# Air-powered clamp with one swinging side arm

**Who and why**
- Builders of sheet-metal welding fixtures need a clamp that presses panels together and keeps them shut if the air fails.
- A specialist clamp maker sells it through dealers, who stock one version for many fixtures. It must therefore bolt on by either flat side.

**Performance**
- The arm swings 90 degrees and closes within 1.5 s.
- Clamping torque on the closed arm: 270 N m at 5 bar. The supply never exceeds 6 bar.
- The closed arm holds 1,300 N m, and stays locked without air.
- One person can unlock it by hand without air or dismantling.
- The arm carries 2 kg of tooling, at 150 mm or more from its pivot, without slamming at either end.
- Life: 2 million cycles without regreasing, among weld spatter and grinding dust.

**Size**
- At most 420 mm long and 120 mm wide without the arm, and 110 mm high with it.
- The arm sweeps a radius of at most 220 mm.
- At most 10 kg.

**Must fit**
- Fixture: M10 screws and 10 mm dowels on a 45 by 58 mm rectangle, one kind on each diagonal.
- Tooling: M10 screws and 8 mm dowels in turn, 16 mm apart, on a face 29 mm beside the pivot axis.
- Air: G3/8.
- Optional end-position switches: a 26 mm probe in a G3/8 port, two M6 screws 35.6 mm apart, 1.6 mm sensing distance.

**Business**
- 1,500 a year.
- A premium product: a stopped welding line costs more than the clamp, but dealers compare prices.
- The maker is a machine shop. Special tooling must pay for itself within two years, and one fitter builds each clamp at a bench.

**Design reasoning**

**What the torque asks of the air**

1. **A toggle, because direct drive is too big.** On a 30 mm crank, 270 N m is about 9.05 kN. At 5 bar a direct cylinder would need a bore of √(4 × 9,050 / (π × 0.5)) = 152 mm, and the clamp may be only 120 mm wide. The high torque is needed only at the closed end, so two links push the crank and stand square to their track as the arm closes. An open toggle would do the same, but spatter would reach its pivots. This one runs in a closed head.

2. **Crank 30 mm, links 32 mm, stroke 65 mm.** This gives 90 degrees. The links stop about 1 degree past dead centre. At 1,300 N m they carry 1,300 / 0.02985 = 43.6 kN, and that lean presses the rod end onto its stop with 43.6 × 0.0172 = 0.75 kN. The load itself keeps the arm locked.

3. **Bore 63.5 mm.** Three degrees short of centre, at a friction of 0.08, the piston must give 9.05 × (tan 3° + 0.08 × 14/32 + 0.08 × 7/13) = 1.18 kN. A 50 mm bore gives 0.98 kN at 5 bar and fails. 63.5 mm gives 1.58 kN. At a friction of 0.12 the need rises to 1.53 kN, which leaves 0.05 kN for the seals' drag. That drag isn't in the sum and must be measured.

**Keeping the toggle's thrust off the rod**

4. **Rollers on a hardened track.** The track must push back with 9 kN when clamping. If the 16 mm rod took this about 154 mm beyond its gland, bending would be 9,050 × 154 / 402 = 3,470 MPa. So two 26 mm rollers run on a ground O1 plate of 60 HRC, 2.3 mm thick, with tabs in both halves of the head. The roller axis lies 2 mm beside the rod's line to make room for the plate. That costs the rod 1,583 N × 2 mm = 3.2 N m of bending.

5. **Pins and bushes for the holding load.** Each side carries 21.8 kN.
   - Roller pin, 13.97 mm: 21,800 × 7.7 / 268 = 627 MPa of bending, hence hardened 100Cr6.
   - Link eyes: 21,800 / (14 × 4.2) = 370 MPa, hence 42CrMo4, hardened, ground and phosphated.
   - Bronze-lined roller bushes: 21,800 / (14 × 10) = 156 MPa at rest, and 32 MPa when clamping.

6. **Shaft in two needle bearings, 30 × 37 × 16 mm.** The arm's side carries up to about 32 kN with the tool on the innermost hole. The static rating is about 50 kN, a factor of 1.5. Makers advise 3 for drawn cups, so theirs must approve this load, or the head needs bearings with solid rings. Full-complement bearings are the price of a slim head.

7. **One stop that removes play.** A lug on the crank meets a hardened pin as the links pass centre. Track plates come in thickness steps of 0.02 mm, and the fitter picks the one that just presses the lug on the pin.

**Getting it open again**

8. **By air.** Unlocking at 270 N m takes 9.05 × (0.017 + 0.035 + 0.043) = 0.86 kN, and the return stroke gives 1.48 kN. It can unlock about 460 N m, so tooling is shimmed to 400 N m at most. At a friction of 0.12 the limit falls to about 330 N m, so the 400 N m must come down unless tests rule out such friction.

9. **By hand.** A captive pin stands 5 mm out of the nose on the rod's line. Tapped flush, it drives the links back to about 8 degrees short of centre. The next closing stroke pushes it out again.

**A cylinder that cushions and can be sensed**

10. **Tie-rod build.** Two 76.2 mm square aluminium blocks hold an anodised tube between them. Four M8 bolts pass through both blocks and a retainer plate into the head. At 12 N m they give 4 × 12 / (0.2 × 0.008) = 30 kN, which puts 30,000 / 327 = 92 MPa on the tube under its O-ring groove.

11. **Spears do two jobs.** A 22 mm steel spear on each side of the piston enters a lip seal for the last 13 mm. The trapped air leaves past an adjustable needle. The same spear is the switch target: 38.1 − 26 − 11 leaves 1.1 mm to the probe. The piston stops 3 mm short of the front block, so the front spear is 23 mm long and the rear one 20 mm.

**Arm and head**

12. **Arm on a hexagon.** The shaft's end is slit, and the arm screw's cone spreads it in the arm's socket to take up the play. Behind the slit, the holding torque gives the hexagon 1,300,000 / 3,290 mm³ = 395 MPa of shear, and the shaft yields at about 1,050 MPa in tension, or 606 MPa in shear. The bar is 32 by 25 mm. With the load on the outermost hole, the hole at 92 mm sees 7,560 N × 80 mm / 2,900 mm³ = 209 MPa at the holding torque. Three times that at the hole's edge is 627 MPa, and the plate yields at about 900 MPa.

13. **Split head.** A one-piece head could not take in the pinned linkage. Each half is 42CrMo4 at 30 HRC, with its bearing seat and pin holes bored in one set-up, because the two seats must line up across the joint.

**Making 1,500 a year**

- Housing halves and crank shaft: drop forged, then machined. The halves' outsides are mostly left as forged, with 4 degrees of draft; the milling saved has to repay the dies.
- End blocks and retainer plate: milled from square bar, with no dies.
- Tube: turned from drawn tube, honed and anodised.
- Piston, rod, gland, spears, cushion needles, pins, rollers, rod end, arm screw and cover disc: turned. The linkage's pins and rollers are hardened and ground.
- Links and track plate: cut flat, hardened and ground. Thrust washers: cut from bronze sheet.
- Arm: flame-cut from heat-treated plate, milled and broached.
- Tie bolts: cold headed, with rolled threads.
- Bought: needle bearings, bushes, seals, wear band, circlips, snap rings, dowels, stop pin, cap screws, port plugs and shipping cap.
- The clamp has no cables. Two hoses go to the side ports. If switches take those, the air moves to the plugged top ports.

**Assembly, head first**

1. Lay down the upper half. Fit bearing, dowels, stop pin, thrust washer, track plate and release pin.
2. Pin rod, rod end, links, rollers and crank together on the bench, greased. Add retainer plate and gland, and lower all this in as one.
3. Add the second washer and the lower half with its bearing. Tighten six screws and press in the cover disc.
4. Add front block, front spear, piston, rear spear and piston screw.
5. Add tube and rear block, and tighten the tie bolts crosswise.
6. Fit the arm and tighten its screw to 45 N m.

For new piston seals, only the tie bolts, rear block and tube come off. The head stays shut.

**Check against the brief**

| Target | Verdict |
|---|---|
| 90 degree swing | Met |
| Closes in 1.5 s | 65 / 70 = 0.93 s at 70 mm/s; to be tested |
| 270 N m at 5 bar | Met by calculation, but only in the links' last 3 degrees and at a friction of 0.08; to be tested |
| Holds 1,300 N m | Not shown until the needle bearings are cleared for it; then to be proof tested |
| Locked without air | Met, about 1 degree past centre |
| Release by hand | About 0.86 kN at 270 N m and 1.3 kN at 400 N m, by hammer; to be tested |
| 2 kg of tooling | Met: 3.4 N m at 172 mm and about 1 N m for the arm itself, against about 40 N m in the free swing |
| No slamming | Cushioned at both ends; to be tested |
| Tool at 150 mm or more | Met: outermost hole at 172 mm |
| 2 million cycles, no regreasing, spatter | Closed head with O-rings at shaft and release pin, but no gasket in its joint; fatigue at 400 N m and bush wear to be worked out, life to be tested |
| 420 × 120 × 110 mm | Met: 375 × 108 × 98.5 mm |
| 220 mm sweep | Met: 191 mm |
| 10 kg | Estimated 8.3 kg; to be weighed |
| Fixture, tooling and air fits; either side | Met |
| Switches | 1.1 mm gap; to be tested |
| Price level; tooling repaid in two years | Not costed; die quotes must be weighed against the milling saved on 3,000 clamps |

**Trade-offs and open points**

- Tooling must be shimmed so that contact comes in the last few degrees.
- With poor grease, a clamp shimmed above about 330 N m may need its release pin to open, and there is no nipple. If the opening air is still on, the arm then swings out ahead of the nose, where the hammer hand is. The instructions packed with each clamp therefore call for a lockable valve in the fixture's air supply, ahead of its 5/2 valve, that lets out the air downstream of it when shut. It must be shut and locked, with both sides of the piston vented, before anyone strikes the pin. Nothing on the clamp itself enforces this. The hazard stays open: the pin needs an interlocked cover, which isn't in the model yet, or the maker's risk assessment must show that the valve is enough.
- The spear's full diameter ends on the probe's axis, so part of the probe looks at the taper. If the switch then misses it, both spears must grow; the wells leave room for about 4 mm.
- The ears stand 17 mm above the mounting pads, so the fixture's bracket must fit the roughly 70 mm of neck ahead of them. The bracket and the lockable valve belong to the fixture, and its builder supplies them.

design.py (build123d, millimetres) builds the pieces and their assembly, and ends with product, the parts list, where each made piece names the folder of its shop programs. Its other words: bodies: what moves as one, the first standing still; joins: how the copies of a body hold; joints: a tree, each at 0 in the pose drawn; holds_by: the pair that keeps a setting, or hand, or load; loose: taken away before the rest moves; flexible: thin and springy; stops: copies that meet at the end of a range; loops: pins that close a linkage; order: each copy with the way it comes from, and how far; show: about six seconds of the product at work; stands: false if it is held, hung or bolted down; mounted: what a wall, door or bench holds; yearly: how many are made in a year; spec: the ratings, loads, sizes and flows of such a product; drives: what moves each axis; tools: tool points with their payload; tolerances: datums, sizes and fits that matter, by piece. Part 1 of 2:

FILE: design.py
"""Enclosed pneumatic power clamp with one side arm, 63.5 mm bore, 90 degrees of swing.

A tie-rod cylinder pushes two rollers along a hardened track plate. Two links on their pin turn the
crank shaft against its stop and pass dead centre, so that the closed arm stays locked without air.
A tap on the pin in the nose unlocks it by hand.
"""
from functools import cache
from math import asin, cos, degrees, pi, radians, sin, sqrt, tan

from build123d import *


# ---- Threads and holes
PITCH = {6: 1, 8: 1.25, 10: 1.5}
TAP_DRILL = {6: 5, 8: 6.8, 10: 8.5}
CLEAR_DRILL = {6: 6.6, 8: 9}
HEAD_BORE = {6: 11, 8: 14}
DRILL_POINT = 140
LEAD = 0.5  # lead-in chamfer
RUN = 0.04  # play of a running or slip fit, on the diameter
PIVOT = 0.03  # play of the toggle's pivots and of the shaft's bearings, on the diameter
PRESS = 0.02  # interference of a pressed pin
CORD = 1.5  # all O-rings
GLAND_DEPTH, GLAND_W = 1.2, 2.1  # their grooves: 20% squeeze

# ---- Cylinder
BLOCK_W, BLOCK_T = 76.2, 38.1
TUBE_GAP = 88  # between the blocks
BORE, TUBE_OD = 63.5, 69
SEAT_OD, SEAT_ID, SEAT_DEPTH = 69.1, 61, 5.5  # groove for the tube's end
RING_LEAD_ANGLE, RING_EDGE = 20, 0.2  # lead-ins for the tube's O-rings and the radius of their edges, ISO 3601-2
SEAT_LEAD_L, TUBE_NOSE_L = 1.4, 0.9  # their lengths, in a block's groove and on the tube's end
TUBE_RING_AT = 1.4  # from each end of the tube to its O-ring's groove
TUBE_L = TUBE_GAP + 2 * SEAT_DEPTH
TIE_SQUARE, TIE_D, TIE_HOLE, TIE_L = 56.5, 8, 8.5, 185  # ISO 15552 bolt square of a 63 mm cylinder
TIE_AF, TIE_HEAD_H = 13, 5.3  # the head of ISO 4014; tightened to 12 N m with threadlocker
TIE_THREAD_L, TIE_ROOT = 28, 0.2
TIE_POINTS = [(y * TIE_SQUARE / 2, z * TIE_SQUARE / 2) for y in (-1, 1) for z in (-1, 1)]
PORT_AT = 16  # from a block's inner face
PORT_D, PORT_PITCH, PORT_DRILL, PORT_DEPTH, PORT_MOUTH = 16.66, 1.337, 15.25, 13, 17.5  # G3/8, ISO 228
PORT_DRILL_DEPTH = 29  # into the well
SWITCH_SPAN, SWITCH_M, SWITCH_MOUTH = 35.6, 6, 7.6  # screws of an end-block proximity switch
SWITCH_THREAD, SWITCH_DEPTH = 10, 12.5
WELL_D, WELL_DEPTH = 25, 25  # takes the spear
CUSHION_OD, CUSHION_W, CUSHION_AT = 30, 4, 2  # groove of the cushion seal
NEEDLE_Y, NEEDLE_M, NEEDLE_PITCH, NEEDLE_MOUTH = -17, 10, 1, 10.6
NEEDLE_THREAD, NEEDLE_DRILL, NEEDLE_DRILL_DEPTH, NEEDLE_BORE, NEEDLE_DEPTH = 12, 9, 13.5, 7, 27
NEEDLE_LEAD_D, NEEDLE_LEAD_ANGLE = 8, 30  # lead-in for the needle's O-ring
NEEDLE_SUNK, NEEDLE_L, NEEDLE_HEAD, NEEDLE_GROOVE_AT = 2.5, 28, 8.1, 15
NEEDLE_BOSS_D, NEEDLE_BOSS_H = 7.5, 2.1  # reaches through the snap ring
SNAP_OD, SNAP_ID, SNAP_T, SNAP_AT, SNAP_GROOVE_W = 10.6, 8.2, 0.8, 1.2, 0.9  # snap ring SB 10 over the needle
SNAP_BORE_DEPTH = SNAP_AT + SNAP_GROOVE_W  # the ring goes in through a plain bore of 10; the thread starts below
NEEDLE_SLOT_W, NEEDLE_SLOT_DEPTH = 1.2, 1.5
BYPASS_D, BYPASS_Z = 3, 14.5  # from the bore past the needle to the side port
PLUG_AF, PLUG_SUNK = 8, 0.8
CAP_D, CAP_T, CAP_BORE = 21, 2, 13.5
PLUG_L, CAP_L = 10, 9
PLATE_T, PLATE_EDGE = 9.5, 0.6
PILOT_D, PILOT_L = 28, 5  # the gland's nose centres the head
HEAD_PILOT_D = PILOT_D + 0.2  # each half has its own half of this bore, so it takes more play
GLAND_FLANGE_D, GLAND_FLANGE_T, GLAND_SPIGOT, GLAND_RING_AT = 34, 4, 12, -8
GLAND_SEAT_D = GLAND_FLANGE_D + 0.5
ROD_SEAL_OD, ROD_SEAL_W, ROD_SEAL_AT = 22, 5, 1.5
WIPER_OD, WIPER_W, WIPER_AT = 21, 3, 9.5
FRONT_X = BLOCK_T + TUBE_GAP
PLATE_X = FRONT_X + BLOCK_T
HEAD_X = PLATE_X + PLATE_T

# ---- Head: x from its flange, y from the rod, z from the joint of the halves
DRAFT, BLEND, SEAM = 4, 2, 0.6
NECK_L, NECK_W, PAD_Z, NECK_EDGE = 86, 83, 27, 2
CHEEK_Z, CHEEK_EDGE = 25.5, 3
SHAFT_X, SHAFT_Y = 128.5, 37
BOSS_D, BOSS_Z = 44, 29
EAR_T, EAR_Z, EAR_IN, EAR_OUT, EAR_EDGE, RIB_Z = 14.5, 44, 21.5, 39.5, 2, 32
NOSE_L, BACK_Y, LOBE_X, LOBE_END, LOBE_Y, TAB_Y = 191, -34.5, 100, 179, 66.5, 25
NOSE = [(NECK_L - 10, BACK_Y, 0), (168, BACK_Y, 12), (NOSE_L, -17, 10), (NOSE_L, TAB_Y, 8),
        (LOBE_END, TAB_Y, 2), (LOBE_END, LOBE_Y, 32), (LOBE_X, LOBE_Y, 11),
        (LOBE_X, NECK_W / 2 - 1, 8), (NECK_L - 10, NECK_W / 2 - 1, 0)]
NOSE_PAD = [(168, -14, 4), (185, -14, 6), (185, 20, 6), (168, 20, 4)]
RECESS = [(103.5, -50, 7), (151, -50, 7), (151, -16, 7), (103.5, -16, 7)]
RECESS_Z, RECESS_EDGE = 16, 1.5
RECESS_SEAT = RECESS_Z - 1  # spot face for the screw from below
MOUNT_X, MOUNT_Y, MOUNT_D, MOUNT_THREAD = (26.5, 71.5), 29, 10, 18
MOUNT_TAPPED = [(MOUNT_X[0], MOUNT_Y), (MOUNT_X[1], -MOUNT_Y)]  # M10 side mounting
MOUNT_REAMED = [(MOUNT_X[0], -MOUNT_Y), (MOUNT_X[1], MOUNT_Y)]  # 10 H7 for the fixture's dowels
RECESS_SCREW, RECESS_M, RECESS_MOUTH = (144, -22), 8, 10.5
HEAD_SCREWS = {8: [(sum(MOUNT_X) / 2, -MOUNT_Y), (sum(MOUNT_X) / 2, MOUNT_Y)],
               6: [(96, 29), (157, 55), (180.5, 14.5)]}  # from below
SCREW_L, SCREW_SEAT, SCREW_THREAD, SCREW_DEPTH = 30, 18, 14.5, 18  # with threadlocker
TIE_THREAD, TIE_DEPTH = 17, 19
DOWELS, DOWEL_D, DOWEL_L = [(12, 28), (165, -24)], 8, 20  # pressed into the upper half, a slip fit in the lower
DOWEL_PLAY = 0.02  # of that slip fit
SEAT_ZONE, PIN_ZONE = 0.02, 0.025  # true position of bearing seats and pin holes, which keeps the bearings in line
STOP_BACK, STOP_UP = 18.5, 18.5  # stop pin, from the shaft
STOP_PIN = (SHAFT_X - STOP_BACK, SHAFT_Y + STOP_UP)
CHAMBER_Z, CHANNEL_X, CHANNEL_Y, PILOT_DEPTH, CORNER = 9.8, 8, -9.5, 14, 5.5
TRACK_Z, TRACK_PLAY, FLOOR_R = 22.3, 0.2, 0.5
TRACK_FROM, TRACK_T, TRACK_H, TAB_L, TAB_H, TAB_SLOT_W = 87, 2.3, 41, 11, 8, 2.5  # the track plate
# Full complement, about 50 kN static, 2% less on journals of 56 HRC. The arm's side carries 5.3 kN when clamping;
# at the holding torque 26 kN, and 32 kN with the tool on the innermost hole
NEEDLE_BEARING_OD, NEEDLE_BEARING_W, JOURNAL_D = 37, 16, 30
BEARING_SEAT, JOURNAL = NEEDLE_BEARING_OD - 0.02, JOURNAL_D - 0.01  # N6 and h6
SEAT_BAND, JOURNAL_BAND = [-0.008, 0.008], [-0.003, 0.01]  # the limits of 37 N6 and 30 h6 on these sizes
WASHER_D, WASHER_SEAT, WASHER_T, WASHER_Z = 39.5, 40, 1, 9.3
BEARING_Z, BEARING_LEAD = WASHER_Z + WASHER_T, 0.3
SHOULDER_Z = BEARING_Z + NEEDLE_BEARING_W
DISC_D, DISC_T, DISC_Z = 33, 2.2, 27
LIP_D = 30.5
RELEASE_D, RELEASE_COLLAR_D, RELEASE_COLLAR_T, RELEASE_TRAVEL, RELEASE_WALL, RELEASE_PLAY = 8, 11, 2, 5, 3, 0.15
RELEASE_POCKET_W, RELEASE_POCKET_Z, RELEASE_POCKET_R = 16, 6, 2.5

# ---- Linkage
# The head is greased for life: 30 g of lithium EP grease with PTFE, NLGI 2, in link eyes, bushes, bearings and track.
# The links carry 9 kN when clamping and 44 kN at the holding torque: 77 and 370 MPa in their phosphated eyes,
# 32 and 156 MPa in the rollers' bronze-lined bushes, and 630 MPa of bending in the roller pin at most.
# At a friction of 0.08 the piston needs 1190 N for the clamping torque 3 degrees short of centre, and 850 N to unlock.
# At 5 bar it unlocks up to 470 N m: the tooling is shimmed to 400 N m at most.
CRANK, LINK, PAST_CENTRE = 30, 32, 0.9
ROLLER_Y = 2  # the rollers run beside the rod's line, which leaves room for the track plate
EYE_D, PIN_EDGE, CRANK_PIN_L, CRANK_SEAT, CRANK_PIN_ROOT, ROLLER_PIN_L = 14, 0.3, 17.8, 15, 0.4, 43
PIN_D = EYE_D - PIVOT
CLIP_GROOVE_D, CLIP_GROOVE_W, CLIP_T = 13.4, 1.1, 1  # DIN 471
WEB_T, HUB_D, WEB_R, CRANK_EYE_R, LUG_R = 8, 34, 18.5, 13, 24.5
LINK_T, LINK_R, SIDE_PLAY = 4.8, 10, 0.1
ROLLER_D, ROLLER_W, BUSH_OD, BUSH_L = 26, 10.4, 16, 10
LINK_Z = WEB_T / 2 + SIDE_PLAY
ROLLER_Z = LINK_Z + LINK_T + SIDE_PLAY
CLIP_Z = ROLLER_Z + ROLLER_W + SIDE_PLAY
HUB_Z, HUB_ROOT, IDLE_END_Z, RELIEF_W, RELIEF_D = WASHER_Z - 0.15, 0.8, 26, 2, 28.5
# At the holding torque: 400 MPa of shear in the hexagon and 630 MPa on its flats; shaft and arm yield at 1050 and 900
HEX_AF, HEX_CORNERS, HEX_L, HEX_ROOT, SLIT_W, SLIT_DEPTH, SLIT_END_D = 26, 29.5, 22.5, 1, 1.6, 11, 4
HEX_PLAY, FLAT_BAND = 0.04, 0.012  # across the flats, off the shaft, and plus or minus on each flat; the socket is broached H7
CONE_D, CONE_ANGLE, CONE_L, SHAFT_CLEAR_D, SHAFT_CLEAR_L = 15, 10, 8, 10.5, 14
ARM_SCREW_M, ARM_SCREW_L, ARM_SCREW_HEAD_D, ARM_SCREW_HEAD_T, ARM_SCREW_AF = 10, 25, 35, 2, 8
SHAFT_THREAD, SHAFT_DEPTH = 27, 30
ROD_END_D, ROD_END_L, TONGUE_L, ROD_END_NOSE, ROD_END_BEVEL = 22, 38, 14, 13.5, 5.5
ROD_D, ROD_M, ROD_PITCH, ROD_DRILL, ROD_THREAD_L = 16, 12, 1.25, 10.8, 16  # tightened to 35 N m with high-strength threadlocker
ROD_END_THREAD, ROD_END_DEPTH = 18.5, 21
SPIGOT_D, SPIGOT_IN_PISTON, ROD_TAP_L, ROD_TAP_DEPTH = 13, 12, 19, 22
FLATS_AF, FLATS_L = 13, 10
PISTON_D, PISTON_L, PISTON_BOSS_D, PISTON_BOSS_H = 63, 20, 40, 0.5
CUP_ID, CUP_W, CUP_LAND, BAND_ID, BAND_W = 57.1, 3.8, 2, 60.5, 5
CUP_AT = (PISTON_BOSS_H + CUP_LAND, PISTON_L - CUP_LAND - CUP_W)
BAND_AT = (PISTON_L + PISTON_BOSS_H - BAND_W) / 2
SPEAR_D, SPEAR_L, SPEAR_PILOT, SPEAR_SEAT, SPEAR_EDGE = 22, 20, 6, 11.5, 0.3
PISTON_SCREW_M, PISTON_SCREW_L = 8, 35  # tightened to 8 N m with threadlocker

# ---- Arm: x along it, from the shaft
ARM_L, ARM_W, ARM_T, ARM_OFFSET = 181, 32, 25, 29
ARM_HUB_R, ARM_KNEE, ARM_THROAT = 25.5, 30, 48
ARM_GAP, ARM_POCKET_D, ARM_POCKET_DEPTH, KEEPER_GAP = 0.5, 36, 2.3, 0.3
TOOL_FIRST, TOOL_PITCH, TOOL_SCREW_D, TOOL_DOWEL_D, TOOL_EDGE = 9, 16, 11, 8, 0.3  # for M10 screws and 8 H7 dowels
TOOL_HOLES = [ARM_L - TOOL_FIRST - k * TOOL_PITCH for k in range(6)]
ARM_CLOSED, ARM_SWING, ARM_POSE = 90, 90, 79
ARM_Z = -BOSS_Z - ARM_GAP
SHAFT_END_Z = ARM_Z - HEX_L
ARM_SEAT_Z = ARM_Z - ARM_T + ARM_POCKET_DEPTH - KEEPER_GAP  # the arm screw's flange
AXIS_Z = ARM_T - ARM_Z

# ---- Travel
CRANK_CLOSED = -degrees(asin((SHAFT_Y - ROLLER_Y - LINK) / CRANK))  # the links stand square to the track
CRANK_POSE = CRANK_CLOSED + ARM_POSE - ARM_CLOSED


def crank_pin(angle):
    return SHAFT_X + CRANK * cos(radians(angle)), SHAFT_Y + CRANK * sin(radians(angle))


def roller_x(angle):
    x, y = crank_pin(angle)
    return x - sqrt(LINK**2 - (y - ROLLER_Y)**2)


OPEN_X = round(roller_x(CRANK_CLOSED - ARM_SWING), 1)
LOCKED_X = round(crank_pin(CRANK_CLOSED)[0] + LINK * sin(radians(PAST_CENTRE)), 1)
POSE_X = roller_x(CRANK_POSE)
REACH = HEAD_X + OPEN_X - BLOCK_T  # from the piston's rear face to the roller pin
END_GAP = round(TUBE_GAP - PISTON_L - (LOCKED_X - OPEN_X), 1)  # from the locked piston to the front block
FRONT_SPEAR_L = SPEAR_L + END_GAP  # at its end of the stroke, each spear's full diameter lies under its switch
SPIGOT_L = SPIGOT_IN_PISTON + FRONT_SPEAR_L
ROD_L = REACH - (PISTON_L - SPIGOT_IN_PISTON) - ROD_END_L  # to its front shoulder
FLATS_AT = ROD_L - FLATS_L - 2
WALL_X = LOCKED_X + ROD_END_NOSE  # the rod end stops here

RELEASE_POCKET_X = (WALL_X + RELEASE_WALL, WALL_X + RELEASE_WALL + RELEASE_COLLAR_T + RELEASE_TRAVEL)

# Room for rollers, rod end, links, crank and lug
TRACK_Y = ROLLER_Y - ROLLER_D / 2  # the track plate's face takes the toggle's reaction
BED_Y, TRACK_TOP = TRACK_Y - TRACK_T, TRACK_Y + ROLLER_D + TRACK_PLAY
TRACK_TO = WALL_X - CORNER - 0.5
BED = [(CHANNEL_X, CHANNEL_Y, CORNER), (TRACK_FROM - 6, CHANNEL_Y, 1), (TRACK_FROM - 3.8, BED_Y, CORNER), (WALL_X, BED_Y, CORNER)]
TRACK = [*BED, (WALL_X, TRACK_TOP, CORNER), (CHANNEL_X, TRACK_TOP, CORNER)]
CHAMBER = [*BED,
           *[(SHAFT_X + x, SHAFT_Y + y, r) for x, y, r in [
               (WALL_X - SHAFT_X, 8, 13), (23, 13.5, 3), (16.5, 25.5, 16), (-16, 25.5, CORNER),
               (-16, 13.5, 3), (-21, 7, 8), (-21, -10, 10), (-42, TRACK_TOP - SHAFT_Y, 10)]],
           (CHANNEL_X, TRACK_TOP, CORNER)]
TAB_SLOT = [(x, BED_Y + TAB_SLOT_W / 2) for x in (TRACK_FROM - TAB_L - 0.2, TRACK_TO + TAB_L + 0.2)]
TAB_SLOT_Z = TAB_H / 2 + 0.2


# ---- Sketches and tools that several pieces use
def outline(corners, plane=Plane.XY):
    """A polygon of (x, y, corner radius)."""
    with BuildSketch(plane) as sketch:
        Polygon(*[c[:2] for c in corners], align=None)
        for x, y, radius in corners:
            if radius:
                fillet(sketch.vertices().sort_by_distance((x, y, 0))[0], radius)
    return sketch.sketch


def box_corners(x0, x1, y0, y1, radius):
    return [(x0, y0, radius), (x1, y0, radius), (x1, y1, radius), (x0, y1, radius)]


def section(points):
    """Half a section through the z axis, from (diameter, z)."""
    with BuildSketch(Plane.XZ) as sketch:
        Polygon(*[(d / 2, z) for d, z in points], align=None)
    return sketch.sketch


def turned(points):
    with BuildPart() as part:
        revolve(section(points), Axis.Z)
    return part.part


def hole(*steps, mouth=0, point=True):
    """A hole down from z = 0: steps of (diameter, depth), a 90 degree mouth and the drill's point."""
    first, (last, depth) = steps[0][0], steps[-1]
    mouth = mouth or first + 2 * LEAD
    points, top = [(0, 1), (mouth + 2, 1)], -(mouth - first) / 2
    for d, deep in steps:
        points += [(d, top), (d, -deep)]
        top = -deep
    tip = last / 2 / tan(radians(DRILL_POINT / 2)) if point else 0
    return turned([*points, (0, -depth - tip)])


def tapped(m, thread, depth, mouth=0):
    return hole((m, thread), (TAP_DRILL[m], depth), mouth=mouth)


def sleeve(inner, outer, length, edge=0.3):
    """Section of a plain ring on z = 0, with all edges broken."""
    return [(inner + 2 * edge, 0), (outer - 2 * edge, 0), (outer, edge), (outer, length - edge),
            (outer - 2 * edge, length), (inner + 2 * edge, length), (inner, length - edge), (inner, edge)]


def groove(rim, root, z, width):
    """Section of a square groove."""
    return [(rim, z), (root, z), (root, z + width), (rim, z + width)]


def hexagon(across_flats, z=0, turn=0):
    with BuildSketch(Plane.XY.offset(z)) as sketch:
        RegularPolygon(across_flats / 2, 6, major_radius=False, rotation=turn)
    return sketch.sketch


def rims(shape, d):
    return shape.edges().filter_by(GeomType.CIRCLE).filter_by(lambda edge: abs(2 * edge.radius - d) < 0.01)


def top_edges(shape):
    return shape.faces().sort_by(Axis.Z)[-1].edges()


# ---- Cylinder
NEEDLE_LEAD_AT = NEEDLE_DRILL_DEPTH + (NEEDLE_DRILL - NEEDLE_LEAD_D) / 2 / tan(radians(DRILL_POINT / 2))
NEEDLE_LEAD_TIP = NEEDLE_LEAD_AT + NEEDLE_LEAD_D / 2 / tan(radians(NEEDLE_LEAD_ANGLE))
SEAT_MOUTH = SEAT_OD + 2 * SEAT_LEAD_L * tan(radians(RING_LEAD_ANGLE))


def end_block(way, well):
    """The inner face lies at x = 0, and the block on the side of x that way says."""
    inner = Plane(origin=(0, 0, 0), x_dir=(0, 1, 0), z_dir=(-way, 0, 0))
    top = Plane(origin=(way * PORT_AT, 0, BLOCK_W / 2), x_dir=(1, 0, 0), z_dir=(0, 0, 1))
    side = Plane(origin=(way * PORT_AT, -BLOCK_W / 2, 0), x_dir=(1, 0, 0), z_dir=(0, -1, 0))
    with BuildPart() as block:
        with BuildSketch(inner):
            Rectangle(BLOCK_W, BLOCK_W)
        extrude(amount=-BLOCK_T)
        with BuildSketch(inner):
            Circle(SEAT_OD / 2)
            Circle(SEAT_ID / 2, mode=Mode.SUBTRACT)
        extrude(amount=-SEAT_DEPTH, mode=Mode.SUBTRACT)
        with Locations(inner):
            add(turned([(SEAT_OD, 0), (SEAT_MOUTH, 0), (SEAT_OD, -SEAT_LEAD_L)]), mode=Mode.SUBTRACT)
        fillet(rims(block.part, SEAT_MOUTH) + rims(block.part, SEAT_OD).filter_by_position(Axis.X, -SEAT_DEPTH / 2, SEAT_DEPTH / 2), RING_EDGE)
        with Locations(inner):
            add(turned(well), mode=Mode.SUBTRACT)
            add(turned(groove(0, CUSHION_OD, -CUSHION_AT, -CUSHION_W)), mode=Mode.SUBTRACT)
            with Locations(*TIE_POINTS):
                Hole(TIE_HOLE / 2)
            with Locations((NEEDLE_Y, -way * BYPASS_Z)):
                add(hole((BYPASS_D, PORT_AT), mouth=BYPASS_D), mode=Mode.SUBTRACT)
        with Locations(top, side):
            add(hole((PORT_D, PORT_DEPTH), (PORT_DRILL, PORT_DRILL_DEPTH), mouth=PORT_MOUTH), mode=Mode.SUBTRACT)
        with Locations(top):
            with Locations((0, NEEDLE_Y)):
                add(hole((NEEDLE_M, NEEDLE_THREAD), (NEEDLE_DRILL, NEEDLE_DRILL_DEPTH), mouth=NEEDLE_MOUTH), mode=Mode.SUBTRACT)
                add(hole((NEEDLE_BORE, NEEDLE_DEPTH)), mode=Mode.SUBTRACT)
                add(turned([(0, -NEEDLE_LEAD_AT), (NEEDLE_LEAD_D, -NEEDLE_LEAD_AT), (0, -NEEDLE_LEAD_TIP)]), mode=Mode.SUBTRACT)
                add(turned(groove(0, SNAP_OD, -SNAP_AT, -SNAP_GROOVE_W)), mode=Mode.SUBTRACT)
                Hole(BYPASS_D / 2, BLOCK_W / 2)
        with Locations(side):
            with GridLocations(0, SWITCH_SPAN, 1, 2):
                add(tapped(SWITCH_M, SWITCH_THREAD, SWITCH_DEPTH, SWITCH_MOUTH), mode=Mode.SUBTRACT)
    return block.part


WELL_MOUTH = [(0, 0), (WELL_D + 2 * LEAD, 0), (WELL_D, -LEAD)]


def make_rear_block():
    return end_block(-1, [*WELL_MOUTH, (WELL_D, -WELL_DEPTH), (0, -WELL_DEPTH)])


def make_front_block():
    return end_block(1, [*WELL_MOUTH, (WELL_D, LEAD - BLOCK_T), (WELL_D + 2 * LEAD, -BLOCK_T), (0, -BLOCK_T)])


def make_retainer_plate():
    with BuildPart() as plate:
        with BuildSketch():
            Rectangle(BLOCK_W, BLOCK_W)
        extrude(amount=-PLATE_T)
        chamfer(plate.edges().filter_by(Plane.XY), PLATE_EDGE)
        add(hole((GLAND_SEAT_D, GLAND_FLANGE_T), point=False), mode=Mode.SUBTRACT)
        with Locations((0, 0, -GLAND_FLANGE_T)):
            add(hole((PILOT_D, PLATE_T)), mode=Mode.SUBTRACT)
        with Locations(*TIE_POINTS):
            Hole(TIE_HOLE / 2)
    return plate.part


TUBE_GROOVE_D = SEAT_OD - 2 * GLAND_DEPTH  # each end carries an O-ring, greased before it goes in
TUBE_GROOVES = (TUBE_RING_AT, TUBE_L - TUBE_RING_AT - GLAND_W)
TUBE_NOSE_D = TUBE_OD - 2 * TUBE_NOSE_L * tan(radians(RING_LEAD_ANGLE))
TUBE_LEAD = [(BORE + 0.8, 0), (BORE, 1.5)]  # lead-in for the piston seals


def make_tube():
    """Its bore is honed to Ra 0.2, and polished again after anodising"""
    ends = [*TUBE_LEAD[::-1], (TUBE_NOSE_D, 0), (TUBE_OD, TUBE_NOSE_L)]
    with BuildPart() as tube:
        revolve(section([*ends, *[(d, TUBE_L - z) for d, z in reversed(ends)]]), Axis.Z)
        for z in TUBE_GROOVES:
            revolve(section(groove(TUBE_OD, TUBE_GROOVE_D, z, GLAND_W)), Axis.Z, mode=Mode.SUBTRACT)
        fillet(rims(tube.part, TUBE_NOSE_D) + rims(tube.part, TUBE_OD), RING_EDGE)
    return tube.part


TIE_HEAD = [(TIE_AF + 2.2, 0), (TIE_AF + 2.2, TIE_HEAD_H - 0.8), (TIE_AF - 0.5, TIE_HEAD_H), (0, TIE_HEAD_H)]  # before its flats
TIE_TIP = [(0, -TIE_L), (TIE_D - 1.6, -TIE_L), (TIE_D, 0.8 - TIE_L)]


def make_tie_bolt():
    with BuildPart() as bolt:
        revolve(section([(0, 0), *TIE_HEAD]), Axis.Z)
        extrude(hexagon(TIE_AF), TIE_HEAD_H, mode=Mode.INTERSECT)
        revolve(section([*TIE_TIP, (TIE_D, 0), (0, 0)]), Axis.Z)
        fillet(rims(bolt.part, TIE_D).sort_by(Axis.Z)[-1], TIE_ROOT)
    return bolt.part


GLAND_END = PLATE_T + PILOT_L
WIPER_MOUTH = ROD_D + 2


def make_gland():
    """Rod bearing and seal carrier"""
    spigot, nose = WELL_D - RUN, PILOT_D - RUN
    with BuildPart() as gland:
        revolve(section([
            (ROD_D + 2 * LEAD, -GLAND_SPIGOT), (spigot - 2 * LEAD, -GLAND_SPIGOT), (spigot, LEAD - GLAND_SPIGOT),
            (spigot, 0), (GLAND_FLANGE_D, 0), (GLAND_FLANGE_D, GLAND_FLANGE_T), (nose, GLAND_FLANGE_T),
            (nose, GLAND_END - LEAD), (nose - 2 * LEAD, GLAND_END), (WIPER_MOUTH, GLAND_END),
            (WIPER_MOUTH, WIPER_AT), (ROD_D, WIPER_AT), (ROD_D, LEAD - GLAND_SPIGOT)]), Axis.Z)
        revolve(section(groove(WELL_D, WELL_D - 2 * GLAND_DEPTH, GLAND_RING_AT, GLAND_W)), Axis.Z, mode=Mode.SUBTRACT)
        revolve(section(groove(0, ROD_SEAL_OD, ROD_SEAL_AT, ROD_SEAL_W)), Axis.Z, mode=Mode.SUBTRACT)
        revolve(section(groove(0, WIPER_OD, WIPER_AT, WIPER_W)), Axis.Z, mode=Mode.SUBTRACT)
    return gland.part


NEEDLE_LAND = NEEDLE_BORE - 0.2
NEEDLE_SHAPE = [(1.2, -NEEDLE_L), (4, -22), (4, -18.5), (NEEDLE_LAND - 0.6, -18.5), (NEEDLE_LAND, -18.2), (NEEDLE_LAND, -NEEDLE_HEAD),
                (NEEDLE_M - 1.4, -NEEDLE_HEAD), (NEEDLE_M, 0.7 - NEEDLE_HEAD), (NEEDLE_M, -NEEDLE_BOSS_H),
                (NEEDLE_BOSS_D, -NEEDLE_BOSS_H), (NEEDLE_BOSS_D, 0)]


def make_cushion_needle():
    """It stands one turn open, and meets its snap ring 2.5 turns further out, with its O-ring still 1.5 inside the bore.
    The O-ring's friction keeps the setting."""
    with BuildPart() as needle:
        revolve(section([(0, -NEEDLE_L), *NEEDLE_SHAPE, (0, 0)]), Axis.Z)
        revolve(section(groove(NEEDLE_BORE, NEEDLE_BORE - 2 * GLAND_DEPTH, -NEEDLE_GROOVE_AT, -GLAND_W)), Axis.Z, mode=Mode.SUBTRACT)
        Box(2 * NEEDLE_M, NEEDLE_SLOT_W, 2 * NEEDLE_SLOT_DEPTH, mode=Mode.SUBTRACT)
    return needle.part


# ---- Slider
PISTON_RING_D = SPIGOT_D + 2 * GLAND_DEPTH


def make_piston():
    with BuildPart() as piston:
        revolve(section([
            (SPIGOT_D + 2 * LEAD, 0), (PISTON_BOSS_D, 0), (PISTON_BOSS_D, PISTON_BOSS_H),
            (PISTON_D - 2 * LEAD, PISTON_BOSS_H), (PISTON_D, PISTON_BOSS_H + LEAD), (PISTON_D, PISTON_L - LEAD),
            (PISTON_D - 2 * LEAD, PISTON_L), (PISTON_RING_D, PISTON_L), (PISTON_RING_D, PISTON_L - GLAND_W),
            (SPIGOT_D, PISTON_L - GLAND_W), (SPIGOT_D, LEAD)]), Axis.Z)
        for z in CUP_AT:
            revolve(section(groove(BORE, CUP_ID, z, CUP_W)), Axis.Z, mode=Mode.SUBTRACT)
        revolve(section(groove(BORE, BAND_ID, BAND_AT, BAND_W)), Axis.Z, mode=Mode.SUBTRACT)
    return piston.part


def spear_shape(length):
    """Its taper opens the cushion seal."""
    return [(SPEAR_D, 0), (SPEAR_D, length - 4), (SPEAR_D - 2.5, length)]


SPEAR_SHAPE, FRONT_SPEAR_SHAPE = spear_shape(SPEAR_L), spear_shape(FRONT_SPEAR_L)


def make_front_spear():
    """Cushion spear and switch target."""
    with BuildPart() as spear:
        revolve(section([(SPIGOT_D, 0), *FRONT_SPEAR_SHAPE, (SPIGOT_D + 2 * SPEAR_EDGE, FRONT_SPEAR_L),
                         (SPIGOT_D, FRONT_SPEAR_L - SPEAR_EDGE)]), Axis.Z)
    return spear.part


def make_rear_spear():
    """Cushion spear and switch target, under the head of the piston screw."""
    pilot = SPIGOT_D - RUN
    with BuildPart() as spear:
        revolve(section([(0, -SPEAR_PILOT), (pilot - 2 * LEAD, -SPEAR_PILOT), (pilot, LEAD - SPEAR_PILOT), (pilot, 0),
                         *SPEAR_SHAPE, (0, SPEAR_L)]), Axis.Z)
        with Locations((0, 0, SPEAR_L)):
            CounterBoreHole(CLEAR_DRILL[PISTON_SCREW_M] / 2, HEAD_BORE[PISTON_SCREW_M] / 2, SPEAR_L - SPEAR_SEAT)
    return spear.part


ROD_RELIEF_D, ROD_RELIEF_W = 10.2, 2.5
ROD_FIT = ROD_D - RUN - 0.02  # leaves room for the chrome


def make_piston_rod():
    spigot, rod, tip = SPIGOT_D - RUN, ROD_FIT, ROD_L + ROD_THREAD_L
    with BuildPart() as part:
        revolve(section([
            (0, 0), (spigot - 2 * LEAD, 0), (spigot, LEAD), (spigot, SPIGOT_L), (rod - 0.8, SPIGOT_L),
            (rod, SPIGOT_L + 1.5), (rod, ROD_L - LEAD), (rod - 2 * LEAD, ROD_L), (ROD_RELIEF_D, ROD_L),
            (ROD_RELIEF_D, ROD_L + ROD_RELIEF_W), (ROD_M, ROD_L + ROD_RELIEF_W), (ROD_M, tip - 1),
            (ROD_M - 2, tip), (0, tip)]), Axis.Z)
        with Locations(Rot(180, 0, 0)):
            add(tapped(PISTON_SCREW_M, ROD_TAP_L, ROD_TAP_DEPTH), mode=Mode.SUBTRACT)
        with BuildSketch(Plane.XZ):
            with Locations((0, FLATS_AT + FLATS_L / 2)):
                with GridLocations(FLATS_AF + ROD_D, 0, 2, 1):
                    Rectangle(ROD_D, FLATS_L)
        extrude(amount=ROD_D, both=True, mode=Mode.SUBTRACT)
    return part.part


def make_rod_end():
    """The roller pin lies along y at the origin; the rod comes from -z, off the centre."""
    with BuildPart() as end:
        revolve(section([(0, -ROD_END_L), (ROD_END_D - 2 * LEAD, -ROD_END_L), (ROD_END_D, LEAD - ROD_END_L),
                         (ROD_END_D, ROD_END_NOSE - ROD_END_BEVEL), (ROD_END_D - 2 * ROD_END_BEVEL, ROD_END_NOSE),
                         (0, ROD_END_NOSE)]), Axis.Z)
        with Locations(Location((-ROLLER_Y, 0, -ROD_END_L), (180, 0, 0))):
            add(hole((ROD_M, ROD_END_THREAD), (ROD_DRILL, ROD_END_DEPTH), mouth=ROD_M + LEAD), mode=Mode.SUBTRACT)
        with Locations((0, 0, -TONGUE_L)):
            with GridLocations(0, WEB_T + ROD_END_D, 1, 2):
                Box(ROD_END_L, ROD_END_D, ROD_END_L, align=(Align.CENTER, Align.CENTER, Align.MIN), mode=Mode.SUBTRACT)
        with Locations(Plane.XZ):
            Hole(EYE_D / 2)
        chamfer(rims(end.part, EYE_D).sort_by(Axis.Y)[-1], LEAD)
    return end.part


def make_roller():
    """Its bush is pressed in to 0.2 under each face."""
    with BuildPart() as roller:
        revolve(section(sleeve(BUSH_OD, ROLLER_D, ROLLER_W, PIN_EDGE)), Axis.Z)
    return roller.part


def make_roller_pin():
    """A slip fit in the rod end; two circlips keep links and rollers on it."""
    with BuildPart() as pin:
        Cylinder(PIN_D / 2, ROLLER_PIN_L)
        chamfer(pin.edges().filter_by(GeomType.CIRCLE), PIN_EDGE)
        for way in (1, -1):
            revolve(section(groove(EYE_D, CLIP_GROOVE_D, way * CLIP_Z, way * CLIP_GROOVE_W)), Axis.Z, mode=Mode.SUBTRACT)
    return pin.part


CRANK_PIN_SEAT = CRANK_SEAT + PRESS


def make_crank_pin():
    """Its thicker middle is pressed in until the ram meets the web, and lies shut in between the links."""
    with BuildPart() as pin:
        Cylinder(PIN_D / 2, CRANK_PIN_L)
        chamfer(pin.edges().filter_by(GeomType.CIRCLE), PIN_EDGE)
        Cylinder(CRANK_PIN_SEAT / 2, WEB_T)
        fillet(rims(pin.part, PIN_D).filter_by_position(Axis.Z, -WEB_T / 2, WEB_T / 2), CRANK_PIN_ROOT)
    return pin.part


def track_outline():
    with BuildSketch() as sketch:
        Rectangle(TRACK_TO - TRACK_FROM, TRACK_H)
        Rectangle(TRACK_TO - TRACK_FROM + 2 * TAB_L, TAB_H)
        fillet(sketch.vertices(), 1.5)
    return sketch.sketch


def make_track_plate():
    """Both rollers run on it, and its tabs lie in slots of both halves. It is ground in steps of 0.02:
    the fitter takes the one that just presses the crank's lug on the stop pin."""
    with BuildPart() as plate:
        extrude(track_outline(), TRACK_T)
    return plate.part


RELEASE_X = WALL_X + 0.1  # its tip, as the locking rod end leaves it
RELEASE_L = NOSE_L + RELEASE_TRAVEL - RELEASE_X
RELEASE_STEM = RELEASE_D - RELEASE_PLAY
RELEASE_COLLAR_AT = RELEASE_POCKET_X[1] - RELEASE_COLLAR_T - RELEASE_X
RELEASE_RING_AT = RELEASE_COLLAR_AT + RELEASE_COLLAR_T + RELEASE_TRAVEL + 0.5


def make_release_pin():
    """Tapped in flush with the nose, it drives the links back to 8 degrees short of centre, and the arm is free.
    The rod end pushes it out again at the next stroke."""
    stem, foot, top = RELEASE_STEM, RELEASE_COLLAR_AT, RELEASE_COLLAR_AT + RELEASE_COLLAR_T
    with BuildPart() as pin:
        revolve(section([(0, 0), (stem - 2 * LEAD, 0), (stem, LEAD), (stem, foot), (RELEASE_COLLAR_D, foot), (RELEASE_COLLAR_D, top),
                         (stem, top), (stem, RELEASE_L - LEAD), (stem - 2 * LEAD, RELEASE_L), (0, RELEASE_L)]), Axis.Z)
        revolve(section(groove(RELEASE_D, RELEASE_D - 2 * GLAND_DEPTH, RELEASE_RING_AT, GLAND_W)), Axis.Z, mode=Mode.SUBTRACT)
    return pin.part


def link_outline():
    with BuildSketch() as sketch:
        with Locations((LINK / 2, 0)):
            SlotCenterToCenter(LINK, 2 * LINK_R)
    return sketch.sketch


def make_link():
    with BuildPart() as link:
        extrude(link_outline(), LINK_T)
        with Locations((0, 0), (LINK, 0)):
            Hole(EYE_D / 2)
        chamfer(rims(link.part, EYE_D), PIN_EDGE)
    return link.part


# ---- Crank shaft and arm
STOP_PRELOAD = 0.045  # at dead centre the lug presses the stop pin by the play of the pivots
STOP_FACE = STOP_BACK - DOWEL_D / 2 + STOP_PRELOAD
HEX_TURN = ARM_CLOSED - CRANK_CLOSED  # the arm's direction, from the crank's


def crank_outline():
    """The web with the crank along x. Its lug on the stop pin sets the closed place of the arm."""
    flank = asin((WEB_R - CRANK_EYE_R) / CRANK)
    hub = Vector(sin(flank), cos(flank)) * WEB_R
    eye = Vector(sin(flank), cos(flank)) * CRANK_EYE_R + Vector(CRANK, 0)
    with BuildSketch() as lug:
        Polygon((-STOP_FACE, 0), (26, 0), (-STOP_FACE, 26 + STOP_FACE), align=None)
        Circle(LUG_R, mode=Mode.INTERSECT)
        Polygon((-STOP_FACE, 0), (LUG_R, 0), (LUG_R, 12), (-STOP_FACE, 12), align=None, mode=Mode.SUBTRACT)
        Polygon((-STOP_FACE, 0), (0, 0), (0, 13), (-STOP_FACE, 13), align=None)
    with BuildSketch() as web:
        Circle(WEB_R)
        with Locations((CRANK, 0)):
            Circle(CRANK_EYE_R)
        Polygon((hub.X, -hub.Y), (eye.X, -eye.Y), (eye.X, eye.Y), (hub.X, hub.Y), align=None)
        add(lug.sketch, rotation=-CRANK_CLOSED)
        roots = [Vector(x, y).rotate(Axis.Z, -CRANK_CLOSED) for x, y in [(-STOP_FACE, 11.5), (11, 15)]]
        fillet([web.vertices().sort_by_distance(root)[0] for root in roots], 6.5)
    return web.sketch


def cone_d(depth):
    """Diameter of the arm screw's cone, above its flange."""
    return CONE_D - 2 * depth * tan(radians(CONE_ANGLE))


SHAFT_CONE = [(cone_d(z - ARM_SEAT_Z), z) for z in (SHAFT_END_Z, SHAFT_END_Z + CONE_L + 0.5)]
HEX_END = [(HEX_CORNERS - 4, SHAFT_END_Z), (HEX_CORNERS, SHAFT_END_Z + 2), (HEX_CORNERS, ARM_Z)]


def make_crank_shaft():
    """Shaft, crank and stop lug in one forging of 38 HRC, with 56 HRC on journals and lug."""
    across = Plane(origin=(0, 0, SHAFT_END_Z), x_dir=(0, 0, 1), z_dir=Vector(0, 1, 0).rotate(Axis.Z, HEX_TURN))
    with BuildPart() as hexagon_room:
        with BuildSketch(Plane.XY.offset(ARM_Z)):
            Circle(JOURNAL_D)
            RegularPolygon((HEX_AF - HEX_PLAY) / 2, 6, major_radius=False, rotation=HEX_TURN, mode=Mode.SUBTRACT)
        extrude(amount=-HEX_L)
        fillet(hexagon_room.faces().sort_by(Axis.Z)[-1].inner_wires().edges(), HEX_ROOT)
    with BuildPart() as shaft:
        revolve(section([
            (0, SHAFT_END_Z), *HEX_END, (JOURNAL, ARM_Z + 1), (JOURNAL, -HUB_Z), (HUB_D, -HUB_Z), (HUB_D, HUB_Z), (JOURNAL, HUB_Z),
            (JOURNAL, IDLE_END_Z - LEAD), (JOURNAL - 2 * LEAD, IDLE_END_Z), (0, IDLE_END_Z)]), Axis.Z)
        with BuildSketch(Plane.XZ):
            with Locations(*[((RELIEF_D + RELIEF_W) / 2, way * (HUB_Z + RELIEF_W / 2)) for way in (1, -1)]):
                Circle(RELIEF_W / 2)
        revolve(axis=Axis.Z, mode=Mode.SUBTRACT)
        extrude(crank_outline(), WEB_T / 2, both=True)
        fillet(rims(shaft.part, HUB_D).filter_by_position(Axis.Z, -WEB_T / 2, WEB_T / 2), HUB_ROOT)
        with Locations((CRANK, 0)):
            Hole(CRANK_SEAT / 2)
        chamfer(rims(shaft.part, CRANK_SEAT).sort_by(Axis.Z)[-1], LEAD)
        add(hexagon_room.part, mode=Mode.SUBTRACT)
        with Locations(Location((0, 0, SHAFT_END_Z), (180, 0, 0))):
            add(tapped(ARM_SCREW_M, SHAFT_THREAD, SHAFT_DEPTH), mode=Mode.SUBTRACT)
            add(hole((SHAFT_CLEAR_D, SHAFT_CLEAR_L)), mode=Mode.SUBTRACT)
        revolve(section([(0, SHAFT_END_Z), *SHAFT_CONE, (0, SHAFT_CONE[-1][1])]), Axis.Z, mode=Mode.SUBTRACT)
        with BuildSketch(across):
            Rectangle(2 * SLIT_DEPTH, SLIT_W)
            with Locations((SLIT_DEPTH, 0)):
                Circle(SLIT_END_D / 2)
        extrude(amount=JOURNAL_D, both=True, mode=Mode.SUBTRACT)
    return shaft.part


def make_thrust_washer():
    with BuildPart() as washer:
        revolve(section(groove(LIP_D, WASHER_D, 0, WASHER_T)), Axis.Z)
    return washer.part


def arm_outline():
    face, back = -ARM_OFFSET, -ARM_OFFSET - ARM_W
    heel = ARM_HUB_R * tan(pi / 8)
    return outline([(ARM_L, back, 0), (ARM_L, face, 0), (ARM_THROAT, face, 20), (ARM_HUB_R - 3, ARM_HUB_R, ARM_HUB_R),
                    (-ARM_HUB_R, ARM_HUB_R, ARM_HUB_R), (-ARM_HUB_R, -heel - 3, ARM_HUB_R), (ARM_KNEE, back, 30)])


def make_arm():
    """Of plate that is quenched and tempered to 34 HRC. The face toward the head lies at z = 0."""
    clamping_face = Plane(origin=(0, -ARM_OFFSET, -ARM_T / 2), x_dir=(1, 0, 0), z_dir=(0, 1, 0))
    with BuildPart() as arm:
        extrude(arm_outline(), -ARM_T)
        extrude(hexagon(HEX_AF), -ARM_T, mode=Mode.SUBTRACT)
        chamfer(arm.faces().sort_by(Axis.Z)[-1].inner_wires().edges(), HEX_ROOT)
        with Locations(Location((0, 0, -ARM_T), (180, 0, 0))):
            add(hole((ARM_POCKET_D, ARM_POCKET_DEPTH), point=False), mode=Mode.SUBTRACT)
        with Locations(clamping_face):
            for d, row in [(TOOL_SCREW_D, TOOL_HOLES[::2]), (TOOL_DOWEL_D, TOOL_HOLES[1::2])]:
                with Locations(*[(x, 0) for x in row]):
                    add(hole((d, ARM_W), mouth=d + 2 * TOOL_EDGE), mode=Mode.SUBTRACT)
    return arm.part


ARM_SCREW_NECK, ARM_SCREW_RELIEF, ARM_SCREW_SOCKET = 8, 3, 6
# At 45 N m, with threadlocker, the cone widens its seat so far and the hexagon grips the arm; it is drawn unspread
ARM_SCREW_SPREAD = 0.06


def make_arm_screw():
    """Its cone seats first and spreads the slit hexagon in the arm."""
    thread = CONE_L + ARM_SCREW_RELIEF
    with BuildPart() as screw:
        revolve(section([
            (0, -ARM_SCREW_HEAD_T), (ARM_SCREW_HEAD_D - 2 * LEAD, -ARM_SCREW_HEAD_T), (ARM_SCREW_HEAD_D, LEAD - ARM_SCREW_HEAD_T),
            (ARM_SCREW_HEAD_D, 0), (cone_d(0) + ARM_SCREW_SPREAD, 0), (cone_d(CONE_L) + ARM_SCREW_SPREAD, CONE_L),
            (ARM_SCREW_NECK, CONE_L), (ARM_SCREW_NECK, thread), (ARM_SCREW_M, thread), (ARM_SCREW_M, ARM_SCREW_L - 1),
            (ARM_SCREW_M - 2, ARM_SCREW_L), (0, ARM_SCREW_L)]), Axis.Z)
        with Locations(Location((0, 0, -ARM_SCREW_HEAD_T), (180, 0, 0))):
            add(hole((ARM_SCREW_AF, ARM_SCREW_SOCKET + 1)), mode=Mode.SUBTRACT)
        extrude(hexagon(ARM_SCREW_AF + 0.1, -ARM_SCREW_HEAD_T), ARM_SCREW_SOCKET, mode=Mode.SUBTRACT)
    return screw.part


# ---- Head
def plateau(corners, z0, z1, edge, draft=DRAFT):
    """A drafted block with rounded upper edges."""
    with BuildPart() as block:
        extrude(outline(corners, Plane.XY.offset(z0)), z1 - z0, taper=draft)
        if edge:
            fillet(top_edges(block.part), edge)
    return block.part


BEHIND = -12  # the forged shapes run past the flange, which is faced


@cache
def forging():
    """The outside of the upper half."""
    with BuildPart() as recess:
        extrude(outline(RECESS, Plane.XY.offset(RECESS_Z)), BOSS_Z - RECESS_Z, taper=-DRAFT)
        fillet(recess.faces().sort_by(Axis.Z)[0].edges(), EAR_EDGE)
    with BuildPart() as half:
        add(plateau(NOSE, 0, CHEEK_Z, CHEEK_EDGE))
        add(plateau(box_corners(BEHIND, NECK_L, -NECK_W / 2, NECK_W / 2, 5), 0, PAD_Z, NECK_EDGE))
        fillet([edge for edge in half.edges(Select.NEW) if edge.center().Z > 1], BLEND)
        add(plateau(NOSE_PAD, CHEEK_Z, PAD_Z, 0, 30))
        with Locations((SHAFT_X, SHAFT_Y, CHEEK_Z)):
            Cone(BOSS_D / 2 + 1, BOSS_D / 2 - 1, BOSS_Z - CHEEK_Z, align=(Align.CENTER, Align.CENTER, Align.MIN))
        cheek = half.faces().filter_by(Plane.XY).filter_by_position(Axis.Z, CHEEK_Z - 0.1, CHEEK_Z + 0.1)[0]
        fillet(cheek.inner_wires().edges(), BLEND)
        add(plateau(box_corners(BEHIND + 1, EAR_T - 1, -EAR_IN - 6, EAR_IN + 6, 3), PAD_Z - 3, RIB_Z, EAR_EDGE))
        for y0, y1 in [(EAR_IN, EAR_OUT), (-EAR_OUT, -EAR_IN)]:
            add(plateau(box_corners(BEHIND + 2, EAR_T, y0, y1, 3), PAD_Z - 3, EAR_Z, EAR_EDGE))
        pad = half.faces().filter_by(Plane.XY).filter_by_position(Axis.Z, PAD_Z - 0.1, PAD_Z + 0.1).sort_by(SortBy.AREA)[-1]
        fillet(pad.edges().filter_by_position(Axis.X, 0, EAR_T), BLEND)
        add(recess.part, mode=Mode.SUBTRACT)
        fillet(half.edges(Select.NEW).filter_by_position(Axis.Z, CHEEK_Z - 0.1, CHEEK_Z + 0.1), RECESS_EDGE)
        with BuildSketch(Plane.XZ):
            Polygon((EAR_EDGE, EAR_Z + 0.5), (BEHIND, EAR_Z + 0.5), (BEHIND, EAR_Z + 0.5 + BEHIND - EAR_EDGE), align=None)
        extrude(amount=NECK_W, both=True, mode=Mode.SUBTRACT)
    return half.part


def bearing_bore(*beyond):
    """Section of the seats for thrust washer and needle bearing, and of what lies beyond their shoulder."""
    return [(0, 0), (WASHER_SEAT, 0), (WASHER_SEAT, BEARING_Z), (BEARING_SEAT + 2 * BEARING_LEAD, BEARING_Z),
            (BEARING_SEAT, BEARING_Z + BEARING_LEAD), (BEARING_SEAT, SHOULDER_Z), *beyond, (0, BOSS_Z)]


JOINT_FACE = Rot(180, 0, 0)  # turns a hole to enter from the joint face
DOWEL_DEPTH = DOWEL_L / 2 + 1
PRESSED_HOLE, SLIP_HOLE = DOWEL_D - PRESS, DOWEL_D + DOWEL_PLAY  # for pins of m6

RELEASE_POCKET = box_corners(*RELEASE_POCKET_X, -RELEASE_POCKET_W / 2, RELEASE_POCKET_W / 2, RELEASE_POCKET_R)


def housing_half(dowel_hole):
    """What both halves have in common, drawn as the upper one. They are forged, and quenched and tempered to 30 HRC."""
    flange = Plane(origin=(0, 0, 0), x_dir=(0, 1, 0), z_dir=(-1, 0, 0))
    nose = Plane.YZ.offset(NOSE_L)
    with BuildPart() as half:
        add(forging())
        split(bisect_by=Plane.YZ)
        chamfer(half.faces().sort_by(Axis.Z)[0].edges().filter_by_position(Axis.X, 1, NOSE_L + 1), SEAM)
        add(plateau(CHAMBER, 0, CHAMBER_Z, FLOOR_R, 0), mode=Mode.SUBTRACT)
        add(plateau(TRACK, 0, TRACK_Z, FLOOR_R, 0), mode=Mode.SUBTRACT)
        with BuildSketch():
            SlotArc(Edge.make_line(*TAB_SLOT), TAB_SLOT_W)
        extrude(amount=TAB_SLOT_Z, mode=Mode.SUBTRACT)
        extrude(outline(RELEASE_POCKET), RELEASE_POCKET_Z, mode=Mode.SUBTRACT)
        with Locations(nose):
            Hole(RELEASE_D / 2, NOSE_L - WALL_X)
        with Locations(flange):
            add(hole((HEAD_PILOT_D, PILOT_DEPTH), point=False), mode=Mode.SUBTRACT)
            with Locations(*[(y, z) for y, z in TIE_POINTS if z < 0]):
                add(tapped(TIE_D, TIE_THREAD, TIE_DEPTH), mode=Mode.SUBTRACT)
        with Locations(*[Pos(x, y) * JOINT_FACE for x, y in [*DOWELS, STOP_PIN]]):
            add(hole((dowel_hole, DOWEL_DEPTH)), mode=Mode.SUBTRACT)
        with Locations(*[(x, y, PAD_Z) for x, y in MOUNT_TAPPED]):
            add(tapped(MOUNT_D, MOUNT_THREAD, PAD_Z), mode=Mode.SUBTRACT)
        with Locations(*[(x, y, PAD_Z) for x, y in MOUNT_REAMED]):
            add(hole((MOUNT_D, PAD_Z)), mode=Mode.SUBTRACT)
    return half.part


def make_upper_housing():
    with BuildPart() as half:
        add(housing_half(PRESSED_HOLE))
        with Locations((SHAFT_X, SHAFT_Y)):
            add(turned(bearing_bore((LIP_D, SHOULDER_Z), (LIP_D, DISC_Z), (DISC_D, DISC_Z), (DISC_D, BOSS_Z - BEARING_LEAD),
                                    (DISC_D + 2 * BEARING_LEAD, BOSS_Z))), mode=Mode.SUBTRACT)
        for m, points in HEAD_SCREWS.items():
            with Locations(*[Pos(x, y) * JOINT_FACE for x, y in points]):
                add(tapped(m, SCREW_THREAD, SCREW_DEPTH), mode=Mode.SUBTRACT)
        with Locations((*RECESS_SCREW, RECESS_Z)):
            add(hole((RECESS_M, RECESS_Z), mouth=RECESS_MOUTH), mode=Mode.SUBTRACT)
    return half.part


SHAFT_RING_D = JOURNAL_D + 2 * GLAND_DEPTH


def make_lower_housing():
    """The upper half's mirror image."""
    with BuildPart() as half:
        add(housing_half(SLIP_HOLE))
        with Locations((SHAFT_X, SHAFT_Y)):
            add(turned(bearing_bore((SHAFT_RING_D, SHOULDER_Z), (SHAFT_RING_D, SHOULDER_Z + GLAND_W),
                                    (LIP_D, SHOULDER_Z + GLAND_W), (LIP_D, BOSS_Z))), mode=Mode.SUBTRACT)
        for m, points in HEAD_SCREWS.items():
            with Locations(*[(x, y, PAD_Z) for x, y in points]):
                CounterBoreHole(CLEAR_DRILL[m] / 2, HEAD_BORE[m] / 2, PAD_Z - SCREW_SEAT)
        with Locations((*RECESS_SCREW, PAD_Z)):
            CounterBoreHole(CLEAR_DRILL[RECESS_M] / 2, HEAD_BORE[RECESS_M] / 2, PAD_Z - RECESS_SEAT)
        mirror(about=Plane.XY, mode=Mode.REPLACE)
    return half.part


DISC_FIT = DISC_D + 0.07
DISC_SHAPE = [(DISC_FIT - 0.6, 0), (DISC_FIT, 0.3), (DISC_FIT, DISC_T - LEAD), (DISC_FIT - 2 * LEAD, DISC_T)]


def make_cover_disc():
    with BuildPart() as disc:
        revolve(section([(0, 0), *DISC_SHAPE, (0, DISC_T)]), Axis.Z)
    return disc.part


# ---- Bought parts
def make_cap_screw(m, length):
    """ISO 4762"""
    head, key = {6: (10, 5), 8: (13, 6)}[m]
    with BuildPart() as screw:
        revolve(section([(0, -length), (m - 1.2, -length), (m, 0.6 - length), (m, 0), (head, 0),
                         (head, 0.9 * m), (0.9 * head, m), (0, m)]), Axis.Z)
        extrude(hexagon(key, m), -0.55 * m, mode=Mode.SUBTRACT)
    return screw.part


def make_dowel():
    """ISO 2338 and ISO 8734"""
    with BuildPart() as pin:
        Cylinder(DOWEL_D / 2, DOWEL_L, align=(Align.CENTER, Align.CENTER, Align.MIN))
        chamfer(pin.edges().filter_by(GeomType.CIRCLE), DOWEL_D / 10)
    return pin.part


def make_circlip():
    """DIN 471, as it sits in its groove"""
    with BuildPart() as clip:
        with BuildSketch():
            with Locations((0.5, 0)):
                Circle(CLIP_GROOVE_D / 2 + 1.6)
            with Locations((-CLIP_GROOVE_D / 2 - 1.2, 0)):
                RectangleRounded(4, 9, 1.5)
                with GridLocations(0, 5, 1, 2):
                    Circle(0.85, mode=Mode.SUBTRACT)
                Rectangle(6, 1.5, mode=Mode.SUBTRACT)
            Circle(CLIP_GROOVE_D / 2, mode=Mode.SUBTRACT)
        extrude(amount=CLIP_T)
    return clip.part


def make_snap_ring():
    with BuildPart() as ring:
        revolve(section(groove(SNAP_ID, SNAP_OD, 0, SNAP_T)), Axis.Z, 320)
    return ring.part


def make_roller_bush():
    """ISO 3547, as it sits in its roller"""
    return turned(sleeve(EYE_D, BUSH_OD + PRESS, BUSH_L, 0.2))


def make_o_ring(bore):
    with BuildPart() as ring:
        Torus((bore + CORD) / 2, CORD / 2)
    return ring.part


def make_u_cup(inner, outer, width):
    """The lips point to +z, and stand 0.3 proud of the faces they seal."""
    wall = (outer - inner) / 2
    return turned([(inner + 0.2, 0), (outer - 0.2, 0), (outer + 0.6, width), (outer + 0.6 - 0.7 * wall, width),
                   (inner + wall, 0.45 * width), (inner - 0.6 + 0.7 * wall, width), (inner - 0.6, width)])


def make_wiper():
    return turned([(ROD_D + 0.6, 0), (WIPER_OD + 0.2, 0), (WIPER_OD + 0.2, WIPER_W), (WIPER_MOUTH - 0.2, WIPER_W),
                   (ROD_D + 0.6, WIPER_W + 1.8), (ROD_D - 0.5, WIPER_W + 1.8), (ROD_D + 0.6, WIPER_W - 1)])


def make_cushion_seal():
    """Its lip points to the piston, at +z: air passes it on the way in, and not on the way out."""
    return turned([(WELL_D - 1, 0), (CUSHION_OD + 0.2, 0), (CUSHION_OD + 0.2, CUSHION_W - 0.2), (WELL_D + 1, CUSHION_W - 0.2),
                   (WELL_D, 1.8), (SPEAR_D + 1.6, CUSHION_W - 0.2), (SPEAR_D - 0.4, CUSHION_W - 1)])


def make_wear_band():
    with BuildPart() as band:
        revolve(section(groove(BAND_ID, BORE - RUN, 0.1, BAND_W - 0.2)), Axis.Z, 357)
    return band.part


def make_needle_bearing():
    return turned(sleeve(JOURNAL + PIVOT, NEEDLE_BEARING_OD, NEEDLE_BEARING_W, 0.6))


def make_port_plug():
    """DIN 906; its taper thread is drawn parallel"""
    with BuildPart() as plug:
        revolve(section([(0, -PLUG_L), (PORT_D - 2, -PLUG_L), (PORT_D, 1 - PLUG_L), (PORT_D, -0.8), (PORT_D - 1.6, 0), (0, 0)]), Axis.Z)
        extrude(hexagon(PLUG_AF), -0.6 * PLUG_L, mode=Mode.SUBTRACT)
    return plug.part


def make_shipping_cap():
    with BuildPart() as cap:
        revolve(section([(0, -CAP_L), (PORT_DRILL - 0.4, -CAP_L), (PORT_D - 0.2, 0), (CAP_D, 0), (CAP_D, CAP_T),
                         (CAP_BORE + 1, CAP_T), (CAP_BORE - 1, 1 - CAP_L), (0, 1 - CAP_L)]), Axis.Z)
        fillet(top_edges(cap.part), 0.8)
    return cap.part


# ---- Places
PIN_X, PIN_Y = crank_pin(CRANK_POSE)
LINK_POSE = degrees(asin((PIN_Y - ROLLER_Y) / LINK))
PISTON_X = HEAD_X + POSE_X - REACH
ROD_X = PISTON_X + PISTON_L - SPIGOT_IN_PISTON
PORT_X = (BLOCK_T - PORT_AT, FRONT_X + PORT_AT)
DOWEL_Z = DOWEL_DEPTH - 0.5 - DOWEL_L
BUSH_Z = ROLLER_Z + (ROLLER_W - BUSH_L) / 2
NEEDLE_TOP = AXIS_Z + BLOCK_W / 2 - NEEDLE_SUNK
SNAP_Z = AXIS_Z + BLOCK_W / 2 - SNAP_AT - SNAP_GROOVE_W


def forward(x, y=0):
    """On the rod's line or beside it, with z toward the nose and y upright."""
    return Location(Plane(origin=(x, y, AXIS_Z), x_dir=(0, 1, 0), z_dir=(1, 0, 0)))


def backward(x, y=0, z=0):
    return Location(Plane(origin=(x, y, AXIS_Z + z), x_dir=(0, 1, 0), z_dir=(-1, 0, 0)))


def in_head(x, y, z, turn=0):
    return Location((HEAD_X + x, y, AXIS_Z + z), (0, 0, turn))


def on_shaft(z, turn=0):
    return in_head(SHAFT_X, SHAFT_Y, z, turn)


def copies(name, count):
    return [f"{name}-{k + 1}" for k in range(count)]


if __name__ == "__main__":
    needle, link, roller, washer = make_cushion_needle(), make_link(), make_roller(), make_thrust_washer()
    tie_bolt, plug, bearing, dowel = make_tie_bolt(), make_port_plug(), make_needle_bearing(), make_dowel()
    screw_m8, screw_m6 = make_cap_screw(8, SCREW_L), make_cap_screw(6, SCREW_L)
    tube_ring, needle_ring, cushion_seal = make_o_ring(66.5), make_o_ring(4.5), make_cushion_seal()
    piston_seal = make_u_cup(CUP_ID, BORE, CUP_W - 0.6)
    bush, circlip, snap_ring = make_roller_bush(), make_circlip(), make_snap_ring()
    assembly = Compound(children=[
        in_head(0, 0, 0) * make_lower_housing(),  # Lower housing-1
        in_head(0, 0, 0) * make_upper_housing(),  # Upper housing-1
        on_shaft(DISC_Z) * make_cover_disc(),  # Cover disc-1
        *[on_shaft(z) * bearing for z in (-SHOULDER_Z, BEARING_Z)],  # Needle bearing
        *[on_shaft(z) * washer for z in (-BEARING_Z, WASHER_Z)],  # Thrust washer
